**Hand-over after the visit to a shipyard and its steel stockholder**

Their riggers move single steel plates all day with a hoist, outdoors, in rain, mill scale and grinding dust. They need a vertical plate lifting clamp that one person can put on a plate's edge and take off again. We expect to sell 5,000 a year. It belongs in the middle of the market: sound and lasting, but not a premium product.

What they need:

- Rated load 3,000 kg on one clamp. The lightest plates weigh 300 kg and must be held as safely.
- Plate from 1 to 25 mm thick, as hard as 400 HB (about 43 HRC), often with scale on it.
- Besides hanging plates, they raise plates of up to 3,000 kg from lying flat to upright.
- Their inspector loads every clamp to 1.5 times its rating. Nothing may yield.
- One gloved hand must open it fully, with no more than 150 N.
- It hangs on the hook of a 3 t hoist, which needs an opening at least 90 mm long, and 70 mm wide where the hook sits.
- Headroom is short: no more than 450 mm from the clamp's lowest point to its top.
- Riggers carry it up ladders, so no more than 9 kg.
- Their own workshop must be able to renew worn gripping parts with a hammer and punches.
- The safety warnings must stay with the clamp and be replaceable.

We make this as a normal lifting-gear firm does. We have machining, welding, heat treatment, grinding, painting and a proof-load bench. Regular suppliers do castings, closed-die forgings, laser-cut plate, wire parts, plating, plastics, bearings and standard fasteners.

# The design

Positions are in mm from the back of the long leg (x) and its toe (y), with the throat down.

## Making the load do the gripping

**1. Grip in proportion to the load.** 3,000 kg is 29.4 kN, so each face of the plate carries 14.7 kN by friction. A screw clamp would need 14.7 / 0.2 = 74 kN at a friction of 0.2, set by hand at every lift, and nothing would take up a slip. A cam tightened by the hoist's own pull suits 300 kg and 3,000 kg alike.

**2. Pull above the plate.** The shackle hangs from a radius link, a rocker on the top pin at (55, 172). With the jaws shut its rivet is at x = 101, above the pad's face at about x = 100. Two connecting links push the cam shut.

The simpler choice is to hang the shackle on a tail behind the cam pin. With the same 32 mm arm it would pull at x = 7, 93 mm beside the plate, and twist the clamp with 29.4 × 0.093 = 2.7 kNm. It loses.

- Links: 29.4 × 46 / 32.8 = 41 kN together.
- Cam: 41.2 × 30.6 mm = 1.26 kNm, acting at a radius of 63.6 mm.
- Grip: (14.7 cos 24° + 1,260 / 63.6) / sin 24° = 82 kN with the jaws nearly shut. The same sum gives about 65 kN on 25 mm plate.
- Friction needed: 14.7 / 82 = 0.18 to 14.7 / 65 = 0.23.

**3. A 24° spiral on the cam.** A spiral keeps the grip angle equal for every thickness. The radius at the plate falls from 65.7 mm on 1 mm plate to 39.4 mm on 25 mm plate, which takes ln(65.7 / 39.4) / tan 24° = 66° of turn. A 10° spiral would grip harder, but needs 166°; the linkage gives 80°.

## Opening by hand

**4. Push the shackle down.** This turns the radius link by 53°, and the cam swings up until it meets a bridge in the long leg. The gap is then 61 − 36.4 cos 24° = 27.8 mm, or about 26 mm with the pad at its worst tilt.

**5. A double torsion spring round the radius link's hub.** Its 2.8 mm wire gives about 2.7 Nm shut and 5.58 Nm open. The upright shackle's weight takes 0.7 Nm of that, so I don't go weaker. The hand then needs (5.58 − 0.7) / 0.0396 = 123 N before friction, or about 135 N with it. Wire of 3 mm would give 6.5 Nm open and need 146 N before friction, about 160 N with it, which is over the 150 N allowed.

## Raising a plate that lies flat

**6. A heel on the shackle.** A pull sideways toward the short leg acts 15 mm above the top pin and would open the jaws. So the shackle has a heel that lands on a round nose in the body and levers the cam shut instead. I estimate a closing lever of 27 mm on 1 mm plate, growing to 171 mm on thick plate. Half of 3,000 kg at 171 mm is 2.5 kNm, nearly twice the straight lift. This sets the design loads: 90 kN of grip, 52 kN on the heel, 60 kN in the links and 105 kN on the top pin.

## Keeping the throat from spreading

**7. Two forged halves, welded together.** The neck above the throat is 80 mm high. With plain 7.5 mm walls, 90 kN gives 90,000 × 78 / 16,000 + 90,000 / 1,200 = about 510 MPa at the throat's edge. A rib that thickens each wall to 15 mm round the throat brings this to about 330 MPa. Flat plates 15 mm thick all over would add more than 1.5 kg and break the 9 kg limit. A one-piece casting would need a core for the 42 mm pocket and could hide flaws in the neck.

The halves meet at four bridges. All weld grooves are on the outside, away from the faces where pad, cam and heel bear. 42CrMo4 has to be preheated for this weld.

**8. A pad that rocks in a seat.** It tilts 9.5° one way and 5° the other to lie flat on the plate. Carried on its 15.8 mm pin, it would bend the pin at 45,000 × 15.25 / 387 = about 1,770 MPa. So its round back bears in the back bridge, and the pin only keeps it there. A 25° ramp leads the plate in.

## Joints

**9. Load pins of 20.8 mm.** The top pin bends at 52,500 × 14.5 / 883 = 860 MPa in the worst turn; hardened, it yields at about 1,350 MPa. An 18 mm pin would reach 1,330 MPa. Roll pins through the ends lie in notched collars, so that the load pins neither slide nor turn.

**10. Shouldered rivets in the linkage.** A 17.8 mm hard journal crosses both shear planes: 60,000 / (2 × 249) = 120 MPa. Only the 15 mm tips are soft and spun down. The shoulders set the gap, so the joints stay free.

**11. Eye and warnings.** The eye is pear shaped, 104 mm long inside and 77 mm wide where the hook sits. The warnings are on a PVC tag tied to it.

## Making 5,000 a year

- **Body halves, shackle, radius link, connecting links:** 42CrMo4, drop forged with draft and round edges, milled and bored where they mate, hardened to about 39 HRC, painted. The volume carries the dies.
- **Cam and pad:** 16MnCr5, forged; teeth cut, then case hardened 0.5 mm deep to 58 HRC. The cam is painted, the pad blackened.
- **Pins:** 42CrMo4 bar, turned, cross-drilled, hardened, ground, zinc plated and baked.
- **Rivets:** 16MnCr5, journals case hardened and ground, tips left soft.
- **Spring:** 2.8 mm spring steel wire, bent and stress relieved.
- **Tag:** die cut from 2 mm sheet.
- **Bought:** roll pins ISO 8752, four 5 × 35 and two 5 × 30; a 3.6 × 250 cable tie.

## Putting it together

1. Weld the halves on jig pins, drill through both, harden, grind the bores in line and paint.
2. Swing the spring over the radius link's hub.
3. Rivet the connecting links to radius link and cam, then the shackle to the radius link. Check that all joints swing.
4. Put the pad into its seat and push in its pin.
5. Lower the linkage into the body. The spring's ends run down their slots, and the last push winds it.
6. Push in the top pin and cam pin, then drive the six roll pins.
7. Oil, proof test, and tie on the tag.

## Check against the brief

- **3,000 kg:** to be tested. On 25 mm plate the sums need a friction of 0.23, more than the 0.2 reckoned for a screw clamp, so the teeth and the pad's ridges must bite. Try this on 25 mm plate of 400 HB with scale, at 1.5 times the load. If it slips, the links must get a longer lever on the cam there, and the linkage's travel, its loads and the hand's force have to be worked out again. **1.5 times without yielding:** missed in at least one spot. I estimate about 950 MPa in the throat's corner at the short leg with 90 kN of grip, against a yield of about 1,050 MPa, so that corner yields locally under the inspector's load. A thicker rib and a larger radius there must bring the 950 × 1.5 = 1,425 MPa at 1.5 × 90 = 135 kN below yield, at some cost in mass. The top pin isn't shown to hold either: 860 × 1.5 = 1,290 MPa is too near its yield of about 1,350 MPa, so that yield must be proven on hardened bar, or the pin made thicker. The shackle's eye and the welds have still to be worked out at this load.
- **300 kg plates; 400 HB with scale:** to be tested. The teeth are 58 HRC, but the bite on hard, scaly plate is unproven.
- **1 to 25 mm:** met, 0 to about 26 mm.
- **Raising flat plates:** to be tested. The short lever on thin plate, down to about 17 mm at the worst angle of pull, is the weak side; a lower nose would ease the loads on thick plate but bring thin plate to dead centre.
- **150 N to open:** met by the sums, to be measured. The 2.8 mm wire is wound further than 3 mm wire would be, to keep its 2.7 Nm shut: (2.7 + 3.8 × (2.8 / 3)⁴ − 0.7) / 0.0396 = 123 N before friction, or about 135 N with it. Check the wire for set too: fully open, each coil carries half of 5.58 Nm and bends at 32 × 2,790 / (π × 2.8³) = 1,295 MPa, close to what such wire bears.
- **Hook opening 70 by 90 mm:** met, 77 by 104 mm.
- **Height 450 mm:** met, 400 mm at most, with the jaws shut.
- **Mass 9 kg:** met, about 7.8 kg as modelled. The stronger throat and the lock must share the 1.2 kg that is left.
- **Renewing gripping parts:** met with hammer and punch. The cam is riveted in, so the whole linkage, shackle included, is changed with it.
- **Warnings:** replaceable, met by the tag on its cable tie. Staying with the clamp: missed, as a sharp plate edge can cut the nylon tie. A loop of steel wire rope with a screw closure must replace it, and the tag's hole needs a metal eyelet, or the rope saws through the 4 mm of PVC at its end. The sizes of rope, closure and eyelet have to be worked out.
- **Rain and dust:** to be tested. The joints are unsealed and need oil.
- **Lasting, in use all day:** not shown. The heaviest turns bring the throat's corner to about 950 MPa each time. The fatigue life of that corner, the welds, the top pin and the spring has to be worked out before release.
- **5,000 a year:** met by the choice of processes. **Middle price:** not costed.

There is no lock: with a slack hoist only the spring holds the jaws on the plate. A hand lever must lock them on plate of any thickness; its place, mass and one-handed use have to be worked out.

The model that follows has neither the lock, the stronger throat nor the tag's steel loop yet. Don't release the clamp until all three are in it and tested, until the spring is tested too, until the top pin, the shackle's eye and the welds are shown to hold 1.5 times the load and the fatigue life is worked out, and until the bite on hard, scaly plate and the raising of thin plates are proven.

design.py (build123d, millimetres) builds the pieces and their assembly, and ends with product, the parts list, where each made piece names the folder of its shop programs. Its other words: bodies: what moves as one, the first standing still; joins: how the copies of a body hold; joints: a tree, each at 0 in the pose drawn; after: joints that move first; holds_by: the pair that keeps a setting, or hand, or load; flexible: thin and springy; stops: copies that meet at the end of a range; loops: pins that close a linkage; springs: their two ends; order: each copy with the way it comes from, and how far; show: about six seconds of the product at work; stands: false if it is held, hung or bolted down; mounted: what a wall, door or bench holds; in_place: wound, tied or threaded where it sits; carries: the load of its use; yearly: how many are made in a year; spec: the ratings, loads, sizes and flows of such a product; turn: leaves its place by turning.

FILE: design.py
"""Vertical plate lifting clamp, 3 t, for plate of 1 to 25 mm.

Each piece is drawn flat: x from the long leg to the short one, y up, z along the pins.
"""
from functools import cache
from math import asin, atan2, cos, degrees, isclose, log, radians, sin, sqrt, tan

from build123d import *


def polar(radius, angle):
    return Vector(radius * cos(radians(angle)), radius * sin(radians(angle)))


def about(centre, radius):
    return centre.X, centre.Y, radius


# Linkage, with the jaws shut
RATING, GRIP_FORCE = 29400, 90000  # N: the working load, and the most that the cam presses with in lifting or turning it
HEEL_FORCE = 52000  # N: with this the shackle's heel levers on the back bridge when a thick plate is turned
TOP_PIN, CAM_PIN, PAD_PIN = Vector(55, 172), Vector(39, 60), Vector(118, 75)
SHACKLE_ARM, LINK_ARM = Vector(46, 15), Vector(-18, -38)  # the radius link's rivets, from the top pin
LINK_LENGTH, LINK_ANGLE = 76, -64
SHACKLE_RIVET, UPPER_RIVET = TOP_PIN + SHACKLE_ARM, TOP_PIN + LINK_ARM
LOWER_RIVET = UPPER_RIVET + polar(LINK_LENGTH, LINK_ANGLE)
CAM_ARM = LOWER_RIVET - CAM_PIN
OPEN, SWING, ROCK = 53.1, 143, (-1.5, 13)  # degrees to the stops of radius link, shackle and pad

# Bores, pins and rivets
PIN_BORE, PAD_BORE, PLAY = 21, 16, 0.2
PIN_LENGTH, PAD_PIN_LENGTH, PIN_CHAMFER = 75, 77, 0.8
ROLL_D, ROLL_LENGTH, SHORT_ROLL_LENGTH, ROLL_WALL, ROLL_SLIT = 5, 35, 30, 1, 0.6  # ISO 8752
ROLL_AT, ROLL_SINK, CAM_PIN_TURN, PAD_PIN_TURN, SHORT_ROLL_OFFSET = 31.8, 6, 12, 25, 5
RIVET_BORE, RIVET_END = 18, 15  # for the rivets' journals to run in, and for the soft tips beyond their shoulders
JOURNAL_D = RIVET_BORE - PLAY
JOURNAL_END, STEP_R = 15, 0.5  # the hard journal passes both shear planes and fits a seat in each outer eye, H7/h6
HEAD_LIP, HEAD_ANGLE, HEAD_PROUD, RIVET_BREAK = 3, 120, 1, 0.3

# Faces, from the middle plane
CORE, SIDE_PLAY, CHEEK = 8, 0.6, 18  # cam and radius link; links and fork outside them
SLOT = CORE + SIDE_PLAY
INNER, PARTING, FIELD, RIM, RIB = 21, 24, 28.5, 31, 36  # body
HUB_FACE, TOP_BOSS_FACE = 20, 20.5  # both milled: they centre the linkage and leave the top pin no free span
DRAFT, DEEP_DRAFT, STEEP_DRAFT, EDGE, SMALL_EDGE, ROOT, STOCK = 7, 5, 10, 2, 1.5, 3, 1

# Body. Outlines run anticlockwise round circles (x, y, radius); a negative radius is a hollow
BODY = [(42, 152, 42), (60, 84, 60), (61, 8, 8), (41, 76, 30), (77, 102, -12), (95, 100, -14),
        (132, 73, 30), (113, 37, 11), (90, 87, 60), (102, 146, 48)]
THROAT_RIB = [(24.5, 68, 4), about(CAM_PIN, -12), (53.5, 72, 4), (80, 72, 4), (90, 81, -5), about(PAD_PIN, -11.5),
              (127.5, 88, 4), (134, 98, -5), (112, 111, 20), (67, 111, 20), (46, 86, -5), about(CAM_PIN, 20.5)]
SPRING_HOLE, SPRING_HOLE_D = Vector(80, 180), 5
LEAD_IN, LEAD_IN_FLOOR = 19, 26.5  # the spring's end slides down this slot and presses on the hole's side
RIMS = [[(-5, 70, 4), (3.5, 70, 4), (3.5, 162, 4), (-5, 162, 4)],  # open where the roll pins are driven
        [(8, 206, 4), (8, 196, 4), (22, 183, 4), (33, 180.5, -6), (71, 183.5, -3), about(SPRING_HOLE, 6),
         (90, 182.5, -4), (101.5, 145.5, -41), (146.5, 98, 4), (161, 98, 4), (161, 206, 4)]]
TOES = [[(-1, 47, 4), (-1, -16, 4), (81, -16, 4), (81, 51, 4), (57, 51, 4), about(CAM_PIN, -15), (22, 47, 4)],
        [(96, 63, 4), (96, 4, 4), (161, 4, 4), (161, 68, 4), (135, 68, 4), about(PAD_PIN, -13), (104, 63, 4)]]
RIB_EDGE, RIM_SLOPE, RIM_EDGE, RIM_ROOT = 2.8, 30, 2.5, 2.3
COLLARS = [(TOP_PIN, 16, 35, 110, RIB), (TOP_PIN, 16, 215, 110, RIB),  # pin, radius, start, sweep, face
           (CAM_PIN, 16, 225, 105, 35), (PAD_PIN, 13.5, 250, 70, 34)]
COLLAR_WIDTH, COLLAR_EDGE, COLLAR_ROOT, BOSS_D, TOP_BOSS_SLOPE, BRIDGE_EDGE = 8, 2.4, 2.2, 34, 60, 4
BRIDGES = [[(-10, 80, 6), (10.5, 80, 6), (10.5, 98, 6), (-10, 98, 6)],  # stops the cam when it is open
           [(41, 21, 6), (11, -12, 6), (78, -12, 6), (78, 21, 6)],
           [(98, 37, 6), (98, 12, 6), (150, 12, 6), (119, 34, 6)]]
# The back bridge is drafted like the shackle, so that the heel lies across the whole of its round nose
NOSE, NOSE_R = Vector(141, 143), 11.7
BACK_BRIDGE = [(124, 105, 9), about(PAD_PIN, -11.8), (130.5, 57.5, 9), (170, 57.5, 9), (170, 110, 9), about(NOSE, NOSE_R)]
# Weld grooves: path and depth of a 90 degree cutter's tip. The beads that fill them flush are not drawn
WELDS = [([(0, 112), (0, 68)], 6), ([(30, 28.5), (62, -4.5)], 6), ([(131, 41.5), (117, 24)], 6),
         ([(162, 132), (150, 132), (150, 84), (146, 65), (138, 51)], 9)]

# Shackle, from its rivet. The eye takes the hook of a 3 t hoist
EYE_FACE, EYE_EDGE, FORK_R, FLASH_TRIM = 7.5, 2.5, 17, 0.3
REST = 9  # the height at which the folded shackle lies on the radius link
EYE = [(-149, 10.5, 38.5), (-98, 11.5, 15)]
SHACKLE = [(-152, 10.5, 60.5), (-95, -1, 20), (-55, REST - 12, -12), (-28, REST - 10, -10), (0, 0, FORK_R),
           (46.5, 62, -60), (-20, 63, 6), (-67, 53, -15)]
SHANK = [(-35, -60, 40), (60, -60, 40), (60, 110, 40), (-35, 110, 40)]
SHOULDER_SLOPE, SHOULDER_EDGE, SHOULDER_ROOT = 50, 6, 10
PANELS, PANEL_SIZE, PANEL_DEPTH = [(-52, 26), (-36, 27)], (10, 20, 2), 0.6  # sunk for the batch marks
SLOT_FLOOR, SLOT_ANGLE, SLOT_LENGTH = 22, 22, 84

# Radius link, from the top pin
RADIUS_LINK = [(1, 1, 23), about(LINK_ARM, 15), (-25, -55, 6), about(LINK_ARM, 17), (47, -47, -40),
               about(SHACKLE_ARM, 16), (13, SHACKLE_ARM.Y + REST + 30, -30)]
LUG, LUG_D, LUG_FACE, LUG_EDGE = (-29, -60), 19, 15, 3  # stops the links when the pad is out
HUB_D = 35  # the arbor of the spring's coils

# Connecting link, from its upper rivet
LINK_EYE, LINK_BAR, LINK_BLEND, LINK_NECK, LINK_THICK = 13.5, 7.5, 20, 20, CHEEK - SLOT
NIB_AT, NIB_R, NIB_ROOT = -21, 4.5, 4

# Cam, from the cam pin, and pad, from the pad pin
CAM = [(0, 0, 17), (-14, -10, 4.5), (-3, -28, -10), (13.5, -27.5, 5.5), (17, 6, 38), (12, 22, 51.5), (59.5, 36, 4), (24, 7, 19)]
GRIP_ANGLE, TOOTH_PITCH, TOOTH_LAND, GULLET_R, TEETH = 24, 4.5, 0.4, 2.5, range(-16, 5)
CROWN_R = 50  # across the teeth, so that they bite in the middle first
WEAR_AT, WEAR_WIDTH, WEAR_DEPTH, RUN_OUT = 4, 1, 0.6, 12  # two grooves that show the wear
PAD = [(-16, 14, 5), (-16, -2.5, 5), (-4.5, -27.5, 5), (0, 0, 18.5), (-4, 25, 5)]  # a 25 degree ramp leads the plate onto its face
PAD_FACE, PAD_SIDE, PAD_EDGE, PAD_TILT = 18, 19, 3, -8  # the shut cam tips it back
RING_R, RING_DEPTH, RINGS = 2, 1.1, range(4, 25, 4)
# The pad's round back rocks in a seat in the back bridge, which takes the grip; the pin only keeps it there
PAD_BACK, PAD_FLANKS, PAD_FLANK_LENGTHS, PAD_HOLE = 16, (-45, 41), (32, 32), 16.5
SEAT_PLAY, SEAT_FLOOR, SEAT_FLANK_LENGTHS = 0.15, 20, (14, 32)

# Spring, from the top pin: the loop lifts the radius link's arm, the ends hook into the side plates
WIRE, COIL_R, COIL_PITCH, TURNS, WIRE_BEND, PRELOAD = 2.8, 21.5, 3.2, 3, 4.5, 50
LOOP_AT, LOOP_LEG, LOOP_HALF, END_AT = 39.2, 30, 9.8, 26
HOOK = SPRING_HOLE - TOP_PIN
END_LEG = sqrt(HOOK.length**2 - COIL_R**2)
END_ANGLE = degrees(atan2(HOOK.Y, HOOK.X) - atan2(END_LEG, COIL_R))
WRAP = TURNS * 360 + END_ANGLE - LOOP_AT
COIL_TOP = LOOP_HALF + COIL_PITCH * WRAP / 360
SPRING_LOOP = polar(COIL_R, LOOP_AT) + polar(LOOP_LEG, LOOP_AT - 90)
SPRING_END = polar(COIL_R, END_ANGLE) + polar(END_LEG, END_ANGLE + 90)

TAG_LENGTH, TAG_WIDTH, TAG_CORNER, TAG_HOLE, TAG_HOLE_AT = 97, 28, 4, 8, 8
TAG_THICK = 2  # the thickest sheet that the steel-rule die cuts
TAG_PLACE, TAG_TURN, TAG_RISE = (22.5, 22.5, 194.7), 10.5, 26.5
TIE_WIDTH, TIE_THICK, TIE_HEAD, TIE_LOCK, TIE_LEAN = 3.6, 1.1, (5, 6, 5), (-20, 20.5, 196), (-25, -25, -25)
TIE_PATH = [(-18.5, 22.5, 194.5), (-13.5, 31, 188.5), (0, 35, 186), (11.5, 32, 186), (17.8, 25, 188.7), (23, 22, 195),
            (18, 16, 199.5), (0, 12, 201), (-12, 15.5, 199.5), TIE_LOCK, (-33, 29, 191), (-53, 47, 180.5),
            (-68, 68, 166), (-76, 105, 153)]


def belt(circles):
    """A face bounded by arcs of the circles and the tangents between them."""
    runs = []
    for (x0, y0, r0), (x1, y1, r1) in zip(circles, circles[1:] + circles[:1]):
        step = Vector(x1 - x0, y1 - y0)
        out = degrees(atan2(step.Y, step.X) + asin((r0 - r1) / step.length)) - 90
        runs.append((Vector(x0, y0) + polar(r0, out), Vector(x1, y1) + polar(r1, out)))
    with BuildSketch() as sketch:
        with BuildLine():
            for (a, b), (c, _) in zip(runs, runs[1:] + runs[:1]):
                Line(a, b)
                TangentArc(b, c, tangent=b - a)
        make_face()
    return sketch.face()


def disc(centre, diameter):
    return Pos(centre) * Face(Wire.make_circle(diameter / 2))


def drafted(face, low, high, angle, edge=0):
    """The face raised from low to high, with draft and a rounded top edge."""
    with BuildPart() as part:
        extrude(Pos(Z=low) * face, high - low, dir=(0, 0, 1))
        draft(part.faces() - part.faces().filter_by(Plane.XY), Plane.XY.offset(low), angle)
        if edge:
            fillet(part.faces().sort_by(Axis.Z)[-1].edges(), edge)
    return part.part


def impression(outline, level, raised, angle, edge):
    """What one die forms: a plate with raised (face, height, draft, edge, root), trimmed to the outline and rounded."""
    with BuildPart() as part:
        Box(600, 600, level, align=(Align.CENTER, Align.CENTER, Align.MIN))
        for face, height, slope, top, root in raised:
            add(drafted(face, level, level + height, slope, top))
            fillet([e for e in part.edges(Select.LAST) if e.bounding_box().max.Z < level + 0.01], root)
        add(drafted(outline, 0, level + max(r[1] for r in raised) + 1, angle), mode=Mode.INTERSECT)
        walls = [f.edges() for f in part.faces() if f.bounding_box().min.Z < 0.01]
        fillet([e for wall in walls for e in wall if sum(e in other for other in walls) == 1], edge)
    return part.part


def beside(edges, *corners):
    """The face between a cutter's path and further corners, listed on from the path's end."""
    return Face(Wire([*edges, *Wire.make_polygon([edges[-1] @ 1, *corners, edges[0] @ 0], close=False).edges()]))


def back_line(centre, radius, low, high, lengths):
    """Flank, arc and flank of the pad's back or of its seat, anticlockwise."""
    a, middle, b = [centre + polar(radius, angle) for angle in (low, 0, high)]
    return [Edge.make_line(a + polar(lengths[0], low - 90), a), Edge.make_three_point_arc(a, middle, b),
            Edge.make_line(b, b + polar(lengths[1], high + 90))]


def seat_line(stock=0):
    """Each flank stops the pad at one end of its rocking."""
    low, high = [flank + PAD_TILT + end for flank, end in zip(PAD_FLANKS, reversed(ROCK))]
    return back_line(PAD_PIN, PAD_BACK + SEAT_PLAY - stock, low, high, SEAT_FLANK_LENGTHS)


def both_sides(half):
    with BuildPart() as part:
        add(half)
        mirror(about=Plane.XY)
    return part.part


@cache
def forged_half():
    outside = [(belt(THROAT_RIB), RIB - FIELD, STEEP_DRAFT, RIB_EDGE, ROOT)]
    outside += [(belt(c), RIM - FIELD, RIM_SLOPE, RIM_EDGE, RIM_ROOT) for c in RIMS + TOES]
    inside = [(belt(c), INNER + STOCK, DEEP_DRAFT, BRIDGE_EDGE, ROOT) for c in BRIDGES]
    inside += [(belt(BACK_BRIDGE), INNER + STOCK, STEEP_DRAFT, BRIDGE_EDGE, ROOT),
               (disc(CAM_PIN, BOSS_D), INNER - SLOT + STOCK, DRAFT, EDGE, ROOT),
               (disc(TOP_PIN, BOSS_D), INNER - TOP_BOSS_FACE + STOCK, TOP_BOSS_SLOPE, EDGE, ROOT)]
    with BuildPart() as part:
        with Locations((0, 0, PARTING)):
            add(impression(belt(BODY), FIELD - PARTING, outside, DEEP_DRAFT, EDGE))
            add(impression(belt(BODY), PARTING - INNER, inside, DEEP_DRAFT, EDGE).mirror(Plane.XY))
        for pin, radius, start, angle, face in COLLARS:
            with BuildSketch(mode=Mode.PRIVATE) as collar:
                with BuildLine():
                    arc = CenterArc(pin, radius, start, angle)
                SlotArc(arc, COLLAR_WIDTH)
            add(drafted(collar.face(), FIELD - 0.5, face, STEEP_DRAFT, COLLAR_EDGE))
            fillet(part.edges(Select.NEW), COLLAR_ROOT)
    return part.part


@cache
def make_front_half():
    with BuildPart() as part:
        add(forged_half())
        split(bisect_by=Plane.XY)  # the bridges' faces, where the halves are welded
        for centre, face in ((CAM_PIN, SLOT), (TOP_PIN, TOP_BOSS_FACE)):
            with Locations(centre):
                Cylinder(BOSS_D / 2 + 1, 2 * face, mode=Mode.SUBTRACT)
        seat = seat_line()
        extrude(beside(seat, seat[-1] @ 1 - (PAD_BACK, 0), seat[0] @ 0 - (PAD_BACK, 0)), SEAT_FLOOR, dir=(0, 0, 1), mode=Mode.SUBTRACT)
        for path, depth in WELDS:
            for a, b in zip(path, path[1:]):
                with BuildSketch(mode=Mode.PRIVATE) as groove:
                    SlotArc(Edge.make_line(a, b), 2 * depth)
                add(drafted(groove.face(), 0, depth - 0.5, 45), mode=Mode.SUBTRACT)
        for centre, bore in ((TOP_PIN, PIN_BORE), (CAM_PIN, PIN_BORE), (PAD_PIN, PAD_BORE), (SPRING_HOLE, SPRING_HOLE_D)):
            with Locations(centre):
                Hole(bore / 2)
        with Locations(SPRING_HOLE):
            Box(SPRING_HOLE_D, LEAD_IN, LEAD_IN_FLOOR, align=(Align.CENTER, Align.MIN, Align.MIN), mode=Mode.SUBTRACT)
    return part.part


def make_back_half():
    return make_front_half().mirror(Plane.XY)


@cache
def forged_shackle():
    shank = (belt(SHANK), CHEEK - EYE_FACE, SHOULDER_SLOPE, SHOULDER_EDGE, SHOULDER_ROOT)
    outline = (belt(SHACKLE) - belt(EYE)).face()
    with BuildPart() as part:
        add(impression(outline, EYE_FACE, [shank], STEEP_DRAFT, EYE_EDGE))
        with BuildSketch():  # a flat band round the parting, where the flash is trimmed
            add(outline)
            offset(amount=-FLASH_TRIM)
        extrude(amount=CHEEK, mode=Mode.INTERSECT)
        with BuildSketch(Plane.XY.offset(CHEEK)):
            with Locations(PANELS):
                RectangleRounded(*PANEL_SIZE)
        extrude(amount=-PANEL_DEPTH, taper=RIM_SLOPE, mode=Mode.SUBTRACT)
        mirror(about=Plane.XY)
    return part.part


def rivet_seat():
    """The counterbore for a journal, with a chamfer in its floor that clears the radius of the step."""
    with BuildPart() as part:
        Cylinder(JOURNAL_D / 2, 2 * JOURNAL_END)
        with Locations((0, 0, JOURNAL_END + STEP_R / 2)):
            Cone(RIVET_END / 2 + STEP_R, RIVET_END / 2, STEP_R)
    return part.part


def make_shackle():
    with BuildPart() as part:
        add(forged_shackle())
        with Locations(Rot(Z=SLOT_ANGLE) * Pos(0, SLOT_FLOOR)):
            Box(SLOT_LENGTH, SLOT_LENGTH, 2 * SLOT, align=(Align.CENTER, Align.MAX, Align.CENTER), mode=Mode.SUBTRACT)
        for face, bore in ((Plane.XY, RIVET_END), (Plane.YX, JOURNAL_D)):
            with Locations(face.offset(CHEEK)):
                CounterSinkHole(bore / 2, bore / 2 + HEAD_LIP, CHEEK, counter_sink_angle=HEAD_ANGLE)
        add(rivet_seat(), mode=Mode.SUBTRACT)
    return part.part


@cache
def forged_radius_link():
    raised = [(disc(LUG, LUG_D), LUG_FACE - CORE, DRAFT, LUG_EDGE, EDGE),
              (disc((0, 0), HUB_D), HUB_FACE - CORE + STOCK, DEEP_DRAFT, EDGE, EDGE)]
    return both_sides(impression(belt(RADIUS_LINK), CORE, raised, DRAFT, SMALL_EDGE))


def make_radius_link():
    with BuildPart() as part:
        add(forged_radius_link())
        Box(600, 600, 2 * HUB_FACE, mode=Mode.INTERSECT)  # both ends of the hub are milled
        Hole(PIN_BORE / 2)
        with Locations(SHACKLE_ARM, LINK_ARM):
            Hole(RIVET_BORE / 2)
    return part.part


@cache
def forged_link():
    lower = [(NIB_AT + NIB_ROOT, -NIB_R - NIB_ROOT, -NIB_ROOT), (0, 0, LINK_EYE)]
    lower += [(x, -LINK_BAR - LINK_BLEND, -LINK_BLEND) for x in (LINK_NECK, LINK_LENGTH - LINK_NECK)]
    upper = [(x, -y, r) for x, y, r in reversed(lower)]
    outline = belt([(NIB_AT, 0, NIB_R), *lower, (LINK_LENGTH, 0, LINK_EYE), *upper])
    return both_sides(drafted(outline, 0, LINK_THICK / 2, DRAFT, SMALL_EDGE))


def make_connecting_link():
    with BuildPart() as part:
        add(forged_link())
        with Locations((0, 0, LINK_THICK / 2), (LINK_LENGTH, 0, LINK_THICK / 2)):
            CounterSinkHole(RIVET_END / 2, RIVET_END / 2 + HEAD_LIP, counter_sink_angle=HEAD_ANGLE)
            with Locations((0, 0, -CHEEK)):
                add(rivet_seat(), mode=Mode.SUBTRACT)
    return part.part


def crests():
    """Tooth crests at an even pitch on a spiral of constant grip angle; crest 0 lies on the pad."""
    grip = radians(GRIP_ANGLE)
    touch = ((PAD_PIN - CAM_PIN).dot(polar(1, PAD_TILT)) - PAD_FACE) / cos(grip)
    radii = [touch + i * TOOTH_PITCH * sin(grip) for i in TEETH]
    return [polar(r, GRIP_ANGLE + PAD_TILT + degrees(log(r / touch) / tan(grip))) for r in radii]


def gullets():
    lift = sqrt(GULLET_R**2 - ((TOOTH_PITCH - TOOTH_LAND) / 2) ** 2)
    return [(a + b) / 2 + (b - a).normalized().rotate(Axis.Z, -90) * lift for a, b in zip(crests(), crests()[1:])]


def crown(z):
    return CROWN_R - sqrt(CROWN_R**2 - z**2)


def cam_rim(inset=0):
    """Arcs through the crests, or so far inside them, with a straight run-out at each end."""
    points = [p - p.normalized().rotate(Axis.Z, -GRIP_ANGLE) * inset for p in crests()]
    arcs = [Edge.make_three_point_arc(*points[i:i + 5:2]) for i in range(0, len(points) - 1, 4)]
    start, end = points[0] - (arcs[0] % 0) * RUN_OUT, points[-1] + (arcs[-1] % 1) * RUN_OUT
    return [Edge.make_line(start, points[0]), *arcs, Edge.make_line(points[-1], end)]


@cache
def forged_cam():
    return both_sides(drafted(belt(CAM), 0, CORE + STOCK, DRAFT, EDGE))


def beyond_rim(inset, z):
    rim = cam_rim(inset)
    return Pos(Z=z) * beside(rim, rim[-1] @ 1 * 2, rim[3] @ 0 * 2, rim[0] @ 0 * 2)


def make_cam():
    with BuildPart() as part:
        add(forged_cam())
        loft([beyond_rim(crown(z), z) for z in (-CORE - STOCK, 0, CORE + STOCK)], mode=Mode.SUBTRACT)
        Box(600, 600, 2 * CORE, mode=Mode.INTERSECT)  # both faces are milled
        with Locations(gullets()):
            Hole(GULLET_R)
        for z in (WEAR_AT, -WEAR_AT):
            extrude(beyond_rim(WEAR_DEPTH, z), WEAR_WIDTH / 2, both=True, mode=Mode.SUBTRACT)
        Hole(PIN_BORE / 2)
        with Locations(CAM_ARM):
            Hole(RIVET_BORE / 2)
    return part.part


@cache
def forged_pad():
    return both_sides(drafted(belt(PAD), 0, PAD_SIDE + STOCK, DEEP_DRAFT, PAD_EDGE))


def pad_back(stock=0):
    return back_line(Vector(), PAD_BACK + stock, *PAD_FLANKS, PAD_FLANK_LENGTHS)

def make_swivel_pad():
    back = pad_back()
    with BuildPart() as part:
        add(forged_pad())
        Box(600, 600, 2 * PAD_SIDE, mode=Mode.INTERSECT)  # both sides are milled
        extrude(beside(back, back[-1] @ 1 + (60, 0), back[0] @ 0 + (60, 0)), PAD_SIDE, both=True, mode=Mode.SUBTRACT)
        split(bisect_by=Plane.YZ.offset(-PAD_FACE))
        with Locations(Plane.YZ.offset(-PAD_FACE - RING_R + RING_DEPTH)):
            Sphere(RING_R, mode=Mode.SUBTRACT)
            for radius in RINGS:
                Torus(radius, RING_R, mode=Mode.SUBTRACT)
        Hole(PAD_HOLE / 2)
    return part.part


def cross_drilled(bore, length):
    radius = (bore - PLAY) / 2
    with BuildPart() as part:
        Cylinder(radius, length)
        chamfer(part.edges().filter_by(GeomType.CIRCLE), PIN_CHAMFER)
        with Locations([Plane((side * radius, 0, z), z_dir=(side, 0, 0)) for side in (1, -1) for z in (ROLL_AT, -ROLL_AT)]):
            CounterSinkHole(ROLL_D / 2, ROLL_SINK / 2, bore, counter_sink_angle=90)
    return part.part


def make_load_pin():
    return cross_drilled(PIN_BORE, PIN_LENGTH)


def make_pad_pin():
    return cross_drilled(PAD_BORE, PAD_PIN_LENGTH)

def make_roll_pin(length):
    with BuildPart() as part:
        Cylinder(ROLL_D / 2, length, rotation=(0, 90, 0))
        chamfer(part.edges().filter_by(GeomType.CIRCLE), ROLL_WALL / 2)
        Cylinder(ROLL_D / 2 - ROLL_WALL, length, rotation=(0, 90, 0), mode=Mode.SUBTRACT)
        with Locations((0, -ROLL_D / 2)):
            Box(length, ROLL_D, ROLL_SLIT, mode=Mode.SUBTRACT)
    return part.part


def rivet_head(diameter):
    """Radius and height of a countersunk head's corners, from the shank to the axis."""
    head, top, sunk = diameter / 2 + HEAD_LIP, CHEEK + HEAD_PROUD, HEAD_LIP / tan(radians(HEAD_ANGLE / 2))
    return [(diameter / 2, CHEEK - sunk), (head, CHEEK), (head, top - RIVET_BREAK), (head - RIVET_BREAK, top), (0, top)]


def shoulder():
    """It lies on the seat's floor and sets the gap between the outer eyes, so that the joint stays free."""
    return [(JOURNAL_D / 2, JOURNAL_END - RIVET_BREAK), (JOURNAL_D / 2 - RIVET_BREAK, JOURNAL_END)]


def set_end():
    return [*shoulder(), (RIVET_END / 2, JOURNAL_END), *rivet_head(RIVET_END)]


def headed_end():
    return rivet_head(JOURNAL_D)


def rivet_profile(back, front):
    return [*[(r, -z) for r, z in reversed(back)], *front]


def rivet(back, front):
    with BuildPart() as part:
        with BuildSketch(Plane.XZ) as section:
            Polygon(*rivet_profile(back, front), align=None)
            steps = section.vertices().filter_by(lambda corner: isclose(abs(corner.Y), JOURNAL_END))
            fillet(steps.group_by(Axis.X)[0], STEP_R)
        revolve(axis=Axis.Z)
    return part.part


def make_rivet():
    return rivet(set_end(), set_end())


def make_shackle_rivet():
    return rivet(headed_end(), set_end())


def make_spring():
    """Double torsion spring: a middle loop, a coil on each side, and ends turned outward."""
    low, high = Vector(0, 0, LOOP_HALF), Vector(0, 0, COIL_TOP)
    legs = [(SPRING_LOOP, SPRING_LOOP + low, polar(COIL_R, LOOP_AT) + low),
            (polar(COIL_R, END_ANGLE) + high, SPRING_END + high, SPRING_END + Vector(0, 0, END_AT))]
    coil = Rot(Z=LOOP_AT) * Edge.make_helix(COIL_PITCH, COIL_TOP - LOOP_HALF, COIL_R, low)
    with BuildPart() as part:
        for corners in legs:
            with BuildLine() as leg:
                FilletPolyline(corners, radius=WIRE_BEND)
            with BuildSketch(Plane(leg.wire() @ 0, z_dir=leg.wire() % 0)):
                Circle(WIRE / 2)
            sweep()
        with BuildSketch(Plane(coil @ 0, z_dir=polar(1, LOOP_AT + 90))):
            Circle(WIRE / 2)
        sweep(path=coil, is_frenet=True)
        mirror(about=Plane.XY)
    return part.part


def make_tag():
    with BuildPart() as part:
        with BuildSketch():
            with Locations((TAG_LENGTH / 2 - TAG_HOLE_AT, 0)):
                RectangleRounded(TAG_LENGTH, TAG_WIDTH, TAG_CORNER)
            Circle(TAG_HOLE / 2, mode=Mode.SUBTRACT)
        extrude(amount=TAG_THICK / 2, both=True)
    return part.part


def make_cable_tie():
    with BuildPart() as part:
        with BuildLine():
            path = Spline(TIE_PATH)
        with BuildSketch(Plane(path @ 0, z_dir=path % 0)):
            Rectangle(TIE_WIDTH, TIE_THICK)
        sweep()
        with Locations(TIE_LOCK):
            Box(*TIE_HEAD, rotation=TIE_LEAN)
    return part.part


if __name__ == "__main__":
    upright = Plane.YZ.location
    link, link_rivet, load_pin = make_connecting_link(), make_rivet(), make_load_pin()
    roll_pin, short_roll_pin = make_roll_pin(ROLL_LENGTH), make_roll_pin(SHORT_ROLL_LENGTH)
    pins = [upright * Pos(TOP_PIN), upright * Pos(CAM_PIN) * Rot(Z=CAM_PIN_TURN)]
    pad_pin = upright * Pos(PAD_PIN) * Rot(Z=PAD_PIN_TURN)
    links = upright * Pos(UPPER_RIVET) * Rot(Z=LINK_ANGLE)
    assembly = Compound(children=[
        upright * make_front_half(),  # Front half-1
        upright * make_back_half(),  # Back half-1
        upright * Pos(SHACKLE_RIVET) * make_shackle(),  # Shackle-1
        upright * Pos(TOP_PIN) * make_radius_link(),  # Radius link-1
        *[links * Rot(X=turn) * Pos(Z=SLOT + LINK_THICK / 2) * link for turn in (0, 180)],  # Connecting link
        upright * Pos(CAM_PIN) * make_cam(),  # Cam-1
        upright * Pos(PAD_PIN) * Rot(Z=PAD_TILT) * make_swivel_pad(),  # Swivel pad-1
        *[upright * Pos(centre) * link_rivet for centre in (UPPER_RIVET, LOWER_RIVET)],  # Rivet
        upright * Pos(SHACKLE_RIVET) * make_shackle_rivet(),  # Shackle rivet-1
        *[pin * load_pin for pin in pins],  # Load pin
        pad_pin * make_pad_pin(),  # Pad pin-1
        *[pin * Pos(Z=z) * roll_pin for pin in pins for z in (ROLL_AT, -ROLL_AT)],  # Roll pin
        *[pad_pin * Pos(SHORT_ROLL_OFFSET, 0, z) * short_roll_pin for z in (ROLL_AT, -ROLL_AT)],  # Short roll pin
        upright * Pos(TOP_PIN) * make_spring(),  # Spring-1
        Pos(TAG_PLACE) * Rot(Z=TAG_TURN) * Rot(Y=-TAG_RISE) * make_tag(),  # Tag-1
        make_cable_tie(),  # Cable tie-1
    ])


def at(point, x=0):
    return [x, point.X, point.Y]


def made(folder, material, finish, **more):
    return {"folder": folder, "material": material, "finish": finish, **more}


ALLOY, CASE = "alloy steel 42CrMo4", "case-hardening steel 16MnCr5"
GREY, BLUE, BLACK = "#8a979f paint", "#0b3c9e paint", "blackened steel"
FRONT, BACK, UP = [1, 0, 0], [-1, 0, 0], [0, 0, 1]
ROLL_PINS = [("Roll pin-1", "Load pin-1", 180), ("Roll pin-2", "Load pin-1", 180),  # and the way that each comes from
             ("Roll pin-3", "Load pin-2", 180 + CAM_PIN_TURN), ("Roll pin-4", "Load pin-2", 180 + CAM_PIN_TURN),
             ("Short roll pin-1", "Pad pin-1", PAD_PIN_TURN), ("Short roll pin-2", "Pad pin-1", PAD_PIN_TURN)]

product = {
    "name": "Plate lifting clamp",
    "yearly": 5000,
    "pieces": {
        "Front half": made("front_half", ALLOY, GREY),
        "Back half": made("back_half", ALLOY, GREY),
        "Shackle": made("shackle", ALLOY, BLUE),
        "Radius link": made("radius_link", ALLOY, BLUE),
        "Connecting link": made("connecting_link", ALLOY, BLUE),
        "Cam": made("cam", CASE, BLUE),
        "Swivel pad": made("swivel_pad", CASE, BLACK),
        "Rivet": made("rivet", CASE, BLUE, set=True),
        "Shackle rivet": made("shackle_rivet", CASE, BLUE, set=True),
        "Load pin": made("load_pin", ALLOY, "zinc steel"),
        "Pad pin": made("pad_pin", ALLOY, "zinc steel"),
        "Spring": made("spring", "spring steel", BLACK),
        "Tag": made("tag", "PVC", "#f4cf0a plastic"),
        "Roll pin": {"bought": "slotted spring pin ISO 8752 5 x 35", "material": "spring steel", "finish": BLACK},
        "Short roll pin": {"bought": "slotted spring pin ISO 8752 5 x 30", "material": "spring steel", "finish": BLACK},
        "Cable tie": {"bought": "cable tie 3.6 x 250", "material": "PA6", "finish": "#138a43 plastic", "flexible": True},
    },
    "bodies": {
        "body": ["Front half-1", "Back half-1"],
        "radius link": ["Radius link-1"],
        "shackle": ["Shackle-1", "Shackle rivet-1", "Cable tie-1", "Tag-1"],
        "links": ["Connecting link-1", "Connecting link-2", "Rivet-1", "Rivet-2"],
        "cam": ["Cam-1"],
        "pad": ["Swivel pad-1"],
    },
    "joins": [
        ["Front half-1", "Back half-1", "weld"],  # MAG, on jig pins, in the outer grooves only: no bead lies where pad, cam or heel bear
        ["Shackle rivet-1", "Shackle-1", "stake"],  # rivets are spun down on an orbital riveter, whose 60 kN don't swell the journal
        *[[f"Rivet-{r}", f"Connecting link-{n}", "stake"] for r in (1, 2) for n in (1, 2)],
        *[[roll, pin, "press"] for roll, pin, _ in ROLL_PINS],
        ["Cable tie-1", "Shackle-1", "linked"],
        ["Cable tie-1", "Tag-1", "tie"],  # the tie only passes through the tag's hole
    ],
    "joints": [
        {"name": "open", "type": "hinge", "on": "body", "moves": "radius link", "at": at(TOP_PIN), "axis": BACK, "range": [0, OPEN]},
        {"name": "swing", "type": "hinge", "on": "radius link", "moves": "shackle", "at": at(SHACKLE_RIVET), "axis": BACK,
         "range": [0, SWING], "holds_by": "hand"},  # with the jaws shut; the wider they are open, the sooner the heel lands
        {"name": "link", "type": "hinge", "on": "radius link", "moves": "links", "at": at(UPPER_RIVET), "axis": FRONT},
        {"name": "cam", "type": "hinge", "on": "body", "moves": "cam", "at": at(CAM_PIN), "axis": FRONT},
        {"name": "rock", "type": "hinge", "on": "body", "moves": "pad", "at": at(PAD_PIN), "axis": FRONT, "range": ROCK,
         "after": {"open": 30}, "holds_by": "load"},
    ],
    "loops": [{"between": ["links", "cam"], "at": at(LOWER_RIVET), "axis": FRONT}],
    "stops": [
        {"joint": "open", "at": 0, "between": ["Cam-1", "Swivel pad-1"]},
        {"joint": "open", "at": OPEN, "between": ["Cam-1", "Front half-1"]},
        {"joint": "swing", "at": 0, "between": ["Shackle-1", "Radius link-1"]},
        {"joint": "swing", "at": SWING, "between": ["Shackle-1", "Front half-1"]},
        *[{"joint": "rock", "at": end, "between": ["Swivel pad-1", "Front half-1"]} for end in ROCK],
    ],
    "springs": [{"copy": "Spring-1", "from": ["body", at(TOP_PIN + SPRING_END, END_AT)], "to": ["radius link", at(TOP_PIN + SPRING_LOOP)]}],
    "order": [
        {"put": ["Back half-1"]},
        {"put": ["Front half-1"], "from": FRONT, "travel": 30},  # welded, bored in line, hardened and painted as one
        {"group": "linkage", "steps": [  # also the spare part: a worn cam is changed with its linkage
            {"put": ["Radius link-1", "Cam-1"]},
            # with its loop in the link's crook the spring is swung over the hub; each coil's first turn opens like a key ring
            {"put": ["Spring-1"], "turn": {"at": at(TOP_PIN + SPRING_LOOP), "axis": BACK, "angle": 75}, "from": [0, 1, 0], "travel": 80},
            {"put": ["Rivet-1", "Rivet-2"], "from": BACK, "travel": 50},
            {"put": ["Connecting link-1"], "from": FRONT, "travel": 20},
            {"put": ["Connecting link-2"], "from": BACK, "travel": 20},
            {"put": ["Shackle-1"], "from": UP, "travel": 60},
            {"put": ["Shackle rivet-1"], "from": BACK, "travel": 50}]},
        {"put": ["Swivel pad-1"], "path": [[0, -35, 0], [0, 0, 160]]},
        {"put": ["Pad pin-1"], "from": FRONT, "travel": 85},
        {"put": ["@linkage"], "from": UP, "travel": 180},  # the spring's ends run down their slots, and the last push winds it
        {"put": ["Load pin-1", "Load pin-2"], "from": FRONT, "travel": 85},
        *[{"put": [roll], "from": at(polar(1, way)), "travel": 45} for roll, _, way in ROLL_PINS],
        {"put": ["Tag-1"], "from": [1, 0, 1], "travel": 40},
        {"put": ["Cable tie-1"], "in_place": "threaded"},
    ],
    "show": [
        {"move": {"swing": 87}, "seconds": 1.2},
        {"move": {"open": OPEN, "swing": 33}, "seconds": 1.6},
        {"move": {"rock": -PAD_TILT}, "seconds": 0.4},
        {"move": {"rock": 0}, "seconds": 0.3},
        {"move": {"open": 0, "swing": 87}, "seconds": 1.5},
        {"move": {"swing": 0}, "seconds": 1},
    ],
    "stands": False,
    "mounted": ["Front half-1", "Back half-1"],
    "carries": [{"on": ["Shackle-1"], "newtons": RATING, "way": [0, -1, 0]}],  # a plate turned up from the floor pulls this way with half of it
    "spec": {
        "grams": 7840,
        "loads": [{"on": "Radius link-1", "newtons": RATING, "way": UP, "at": at(SHACKLE_RIVET)},  # a plate that hangs
                  {"on": "Cam-1", "newtons": GRIP_FORCE, "way": [0, -1, 0], "at": at(CAM_PIN + crests()[TEETH.index(0)])},
                  {"on": "Swivel pad-1", "newtons": GRIP_FORCE, "way": [0, 1, 0], "at": at(PAD_PIN - Vector(PAD_FACE, 0))},
                  {"on": "Radius link-1", "newtons": HEEL_FORCE, "way": UP, "at": at(SHACKLE_RIVET)},  # a thick plate that is turned
                  {"on": "Front half-1", "newtons": HEEL_FORCE / 2, "way": [0, 0, -1], "at": at(NOSE + Vector(0, NOSE_R), SLOT)}],
        "work": [{"drive": "open", "by": "arm", "out": "cam", "travel": 75}],
    },
}
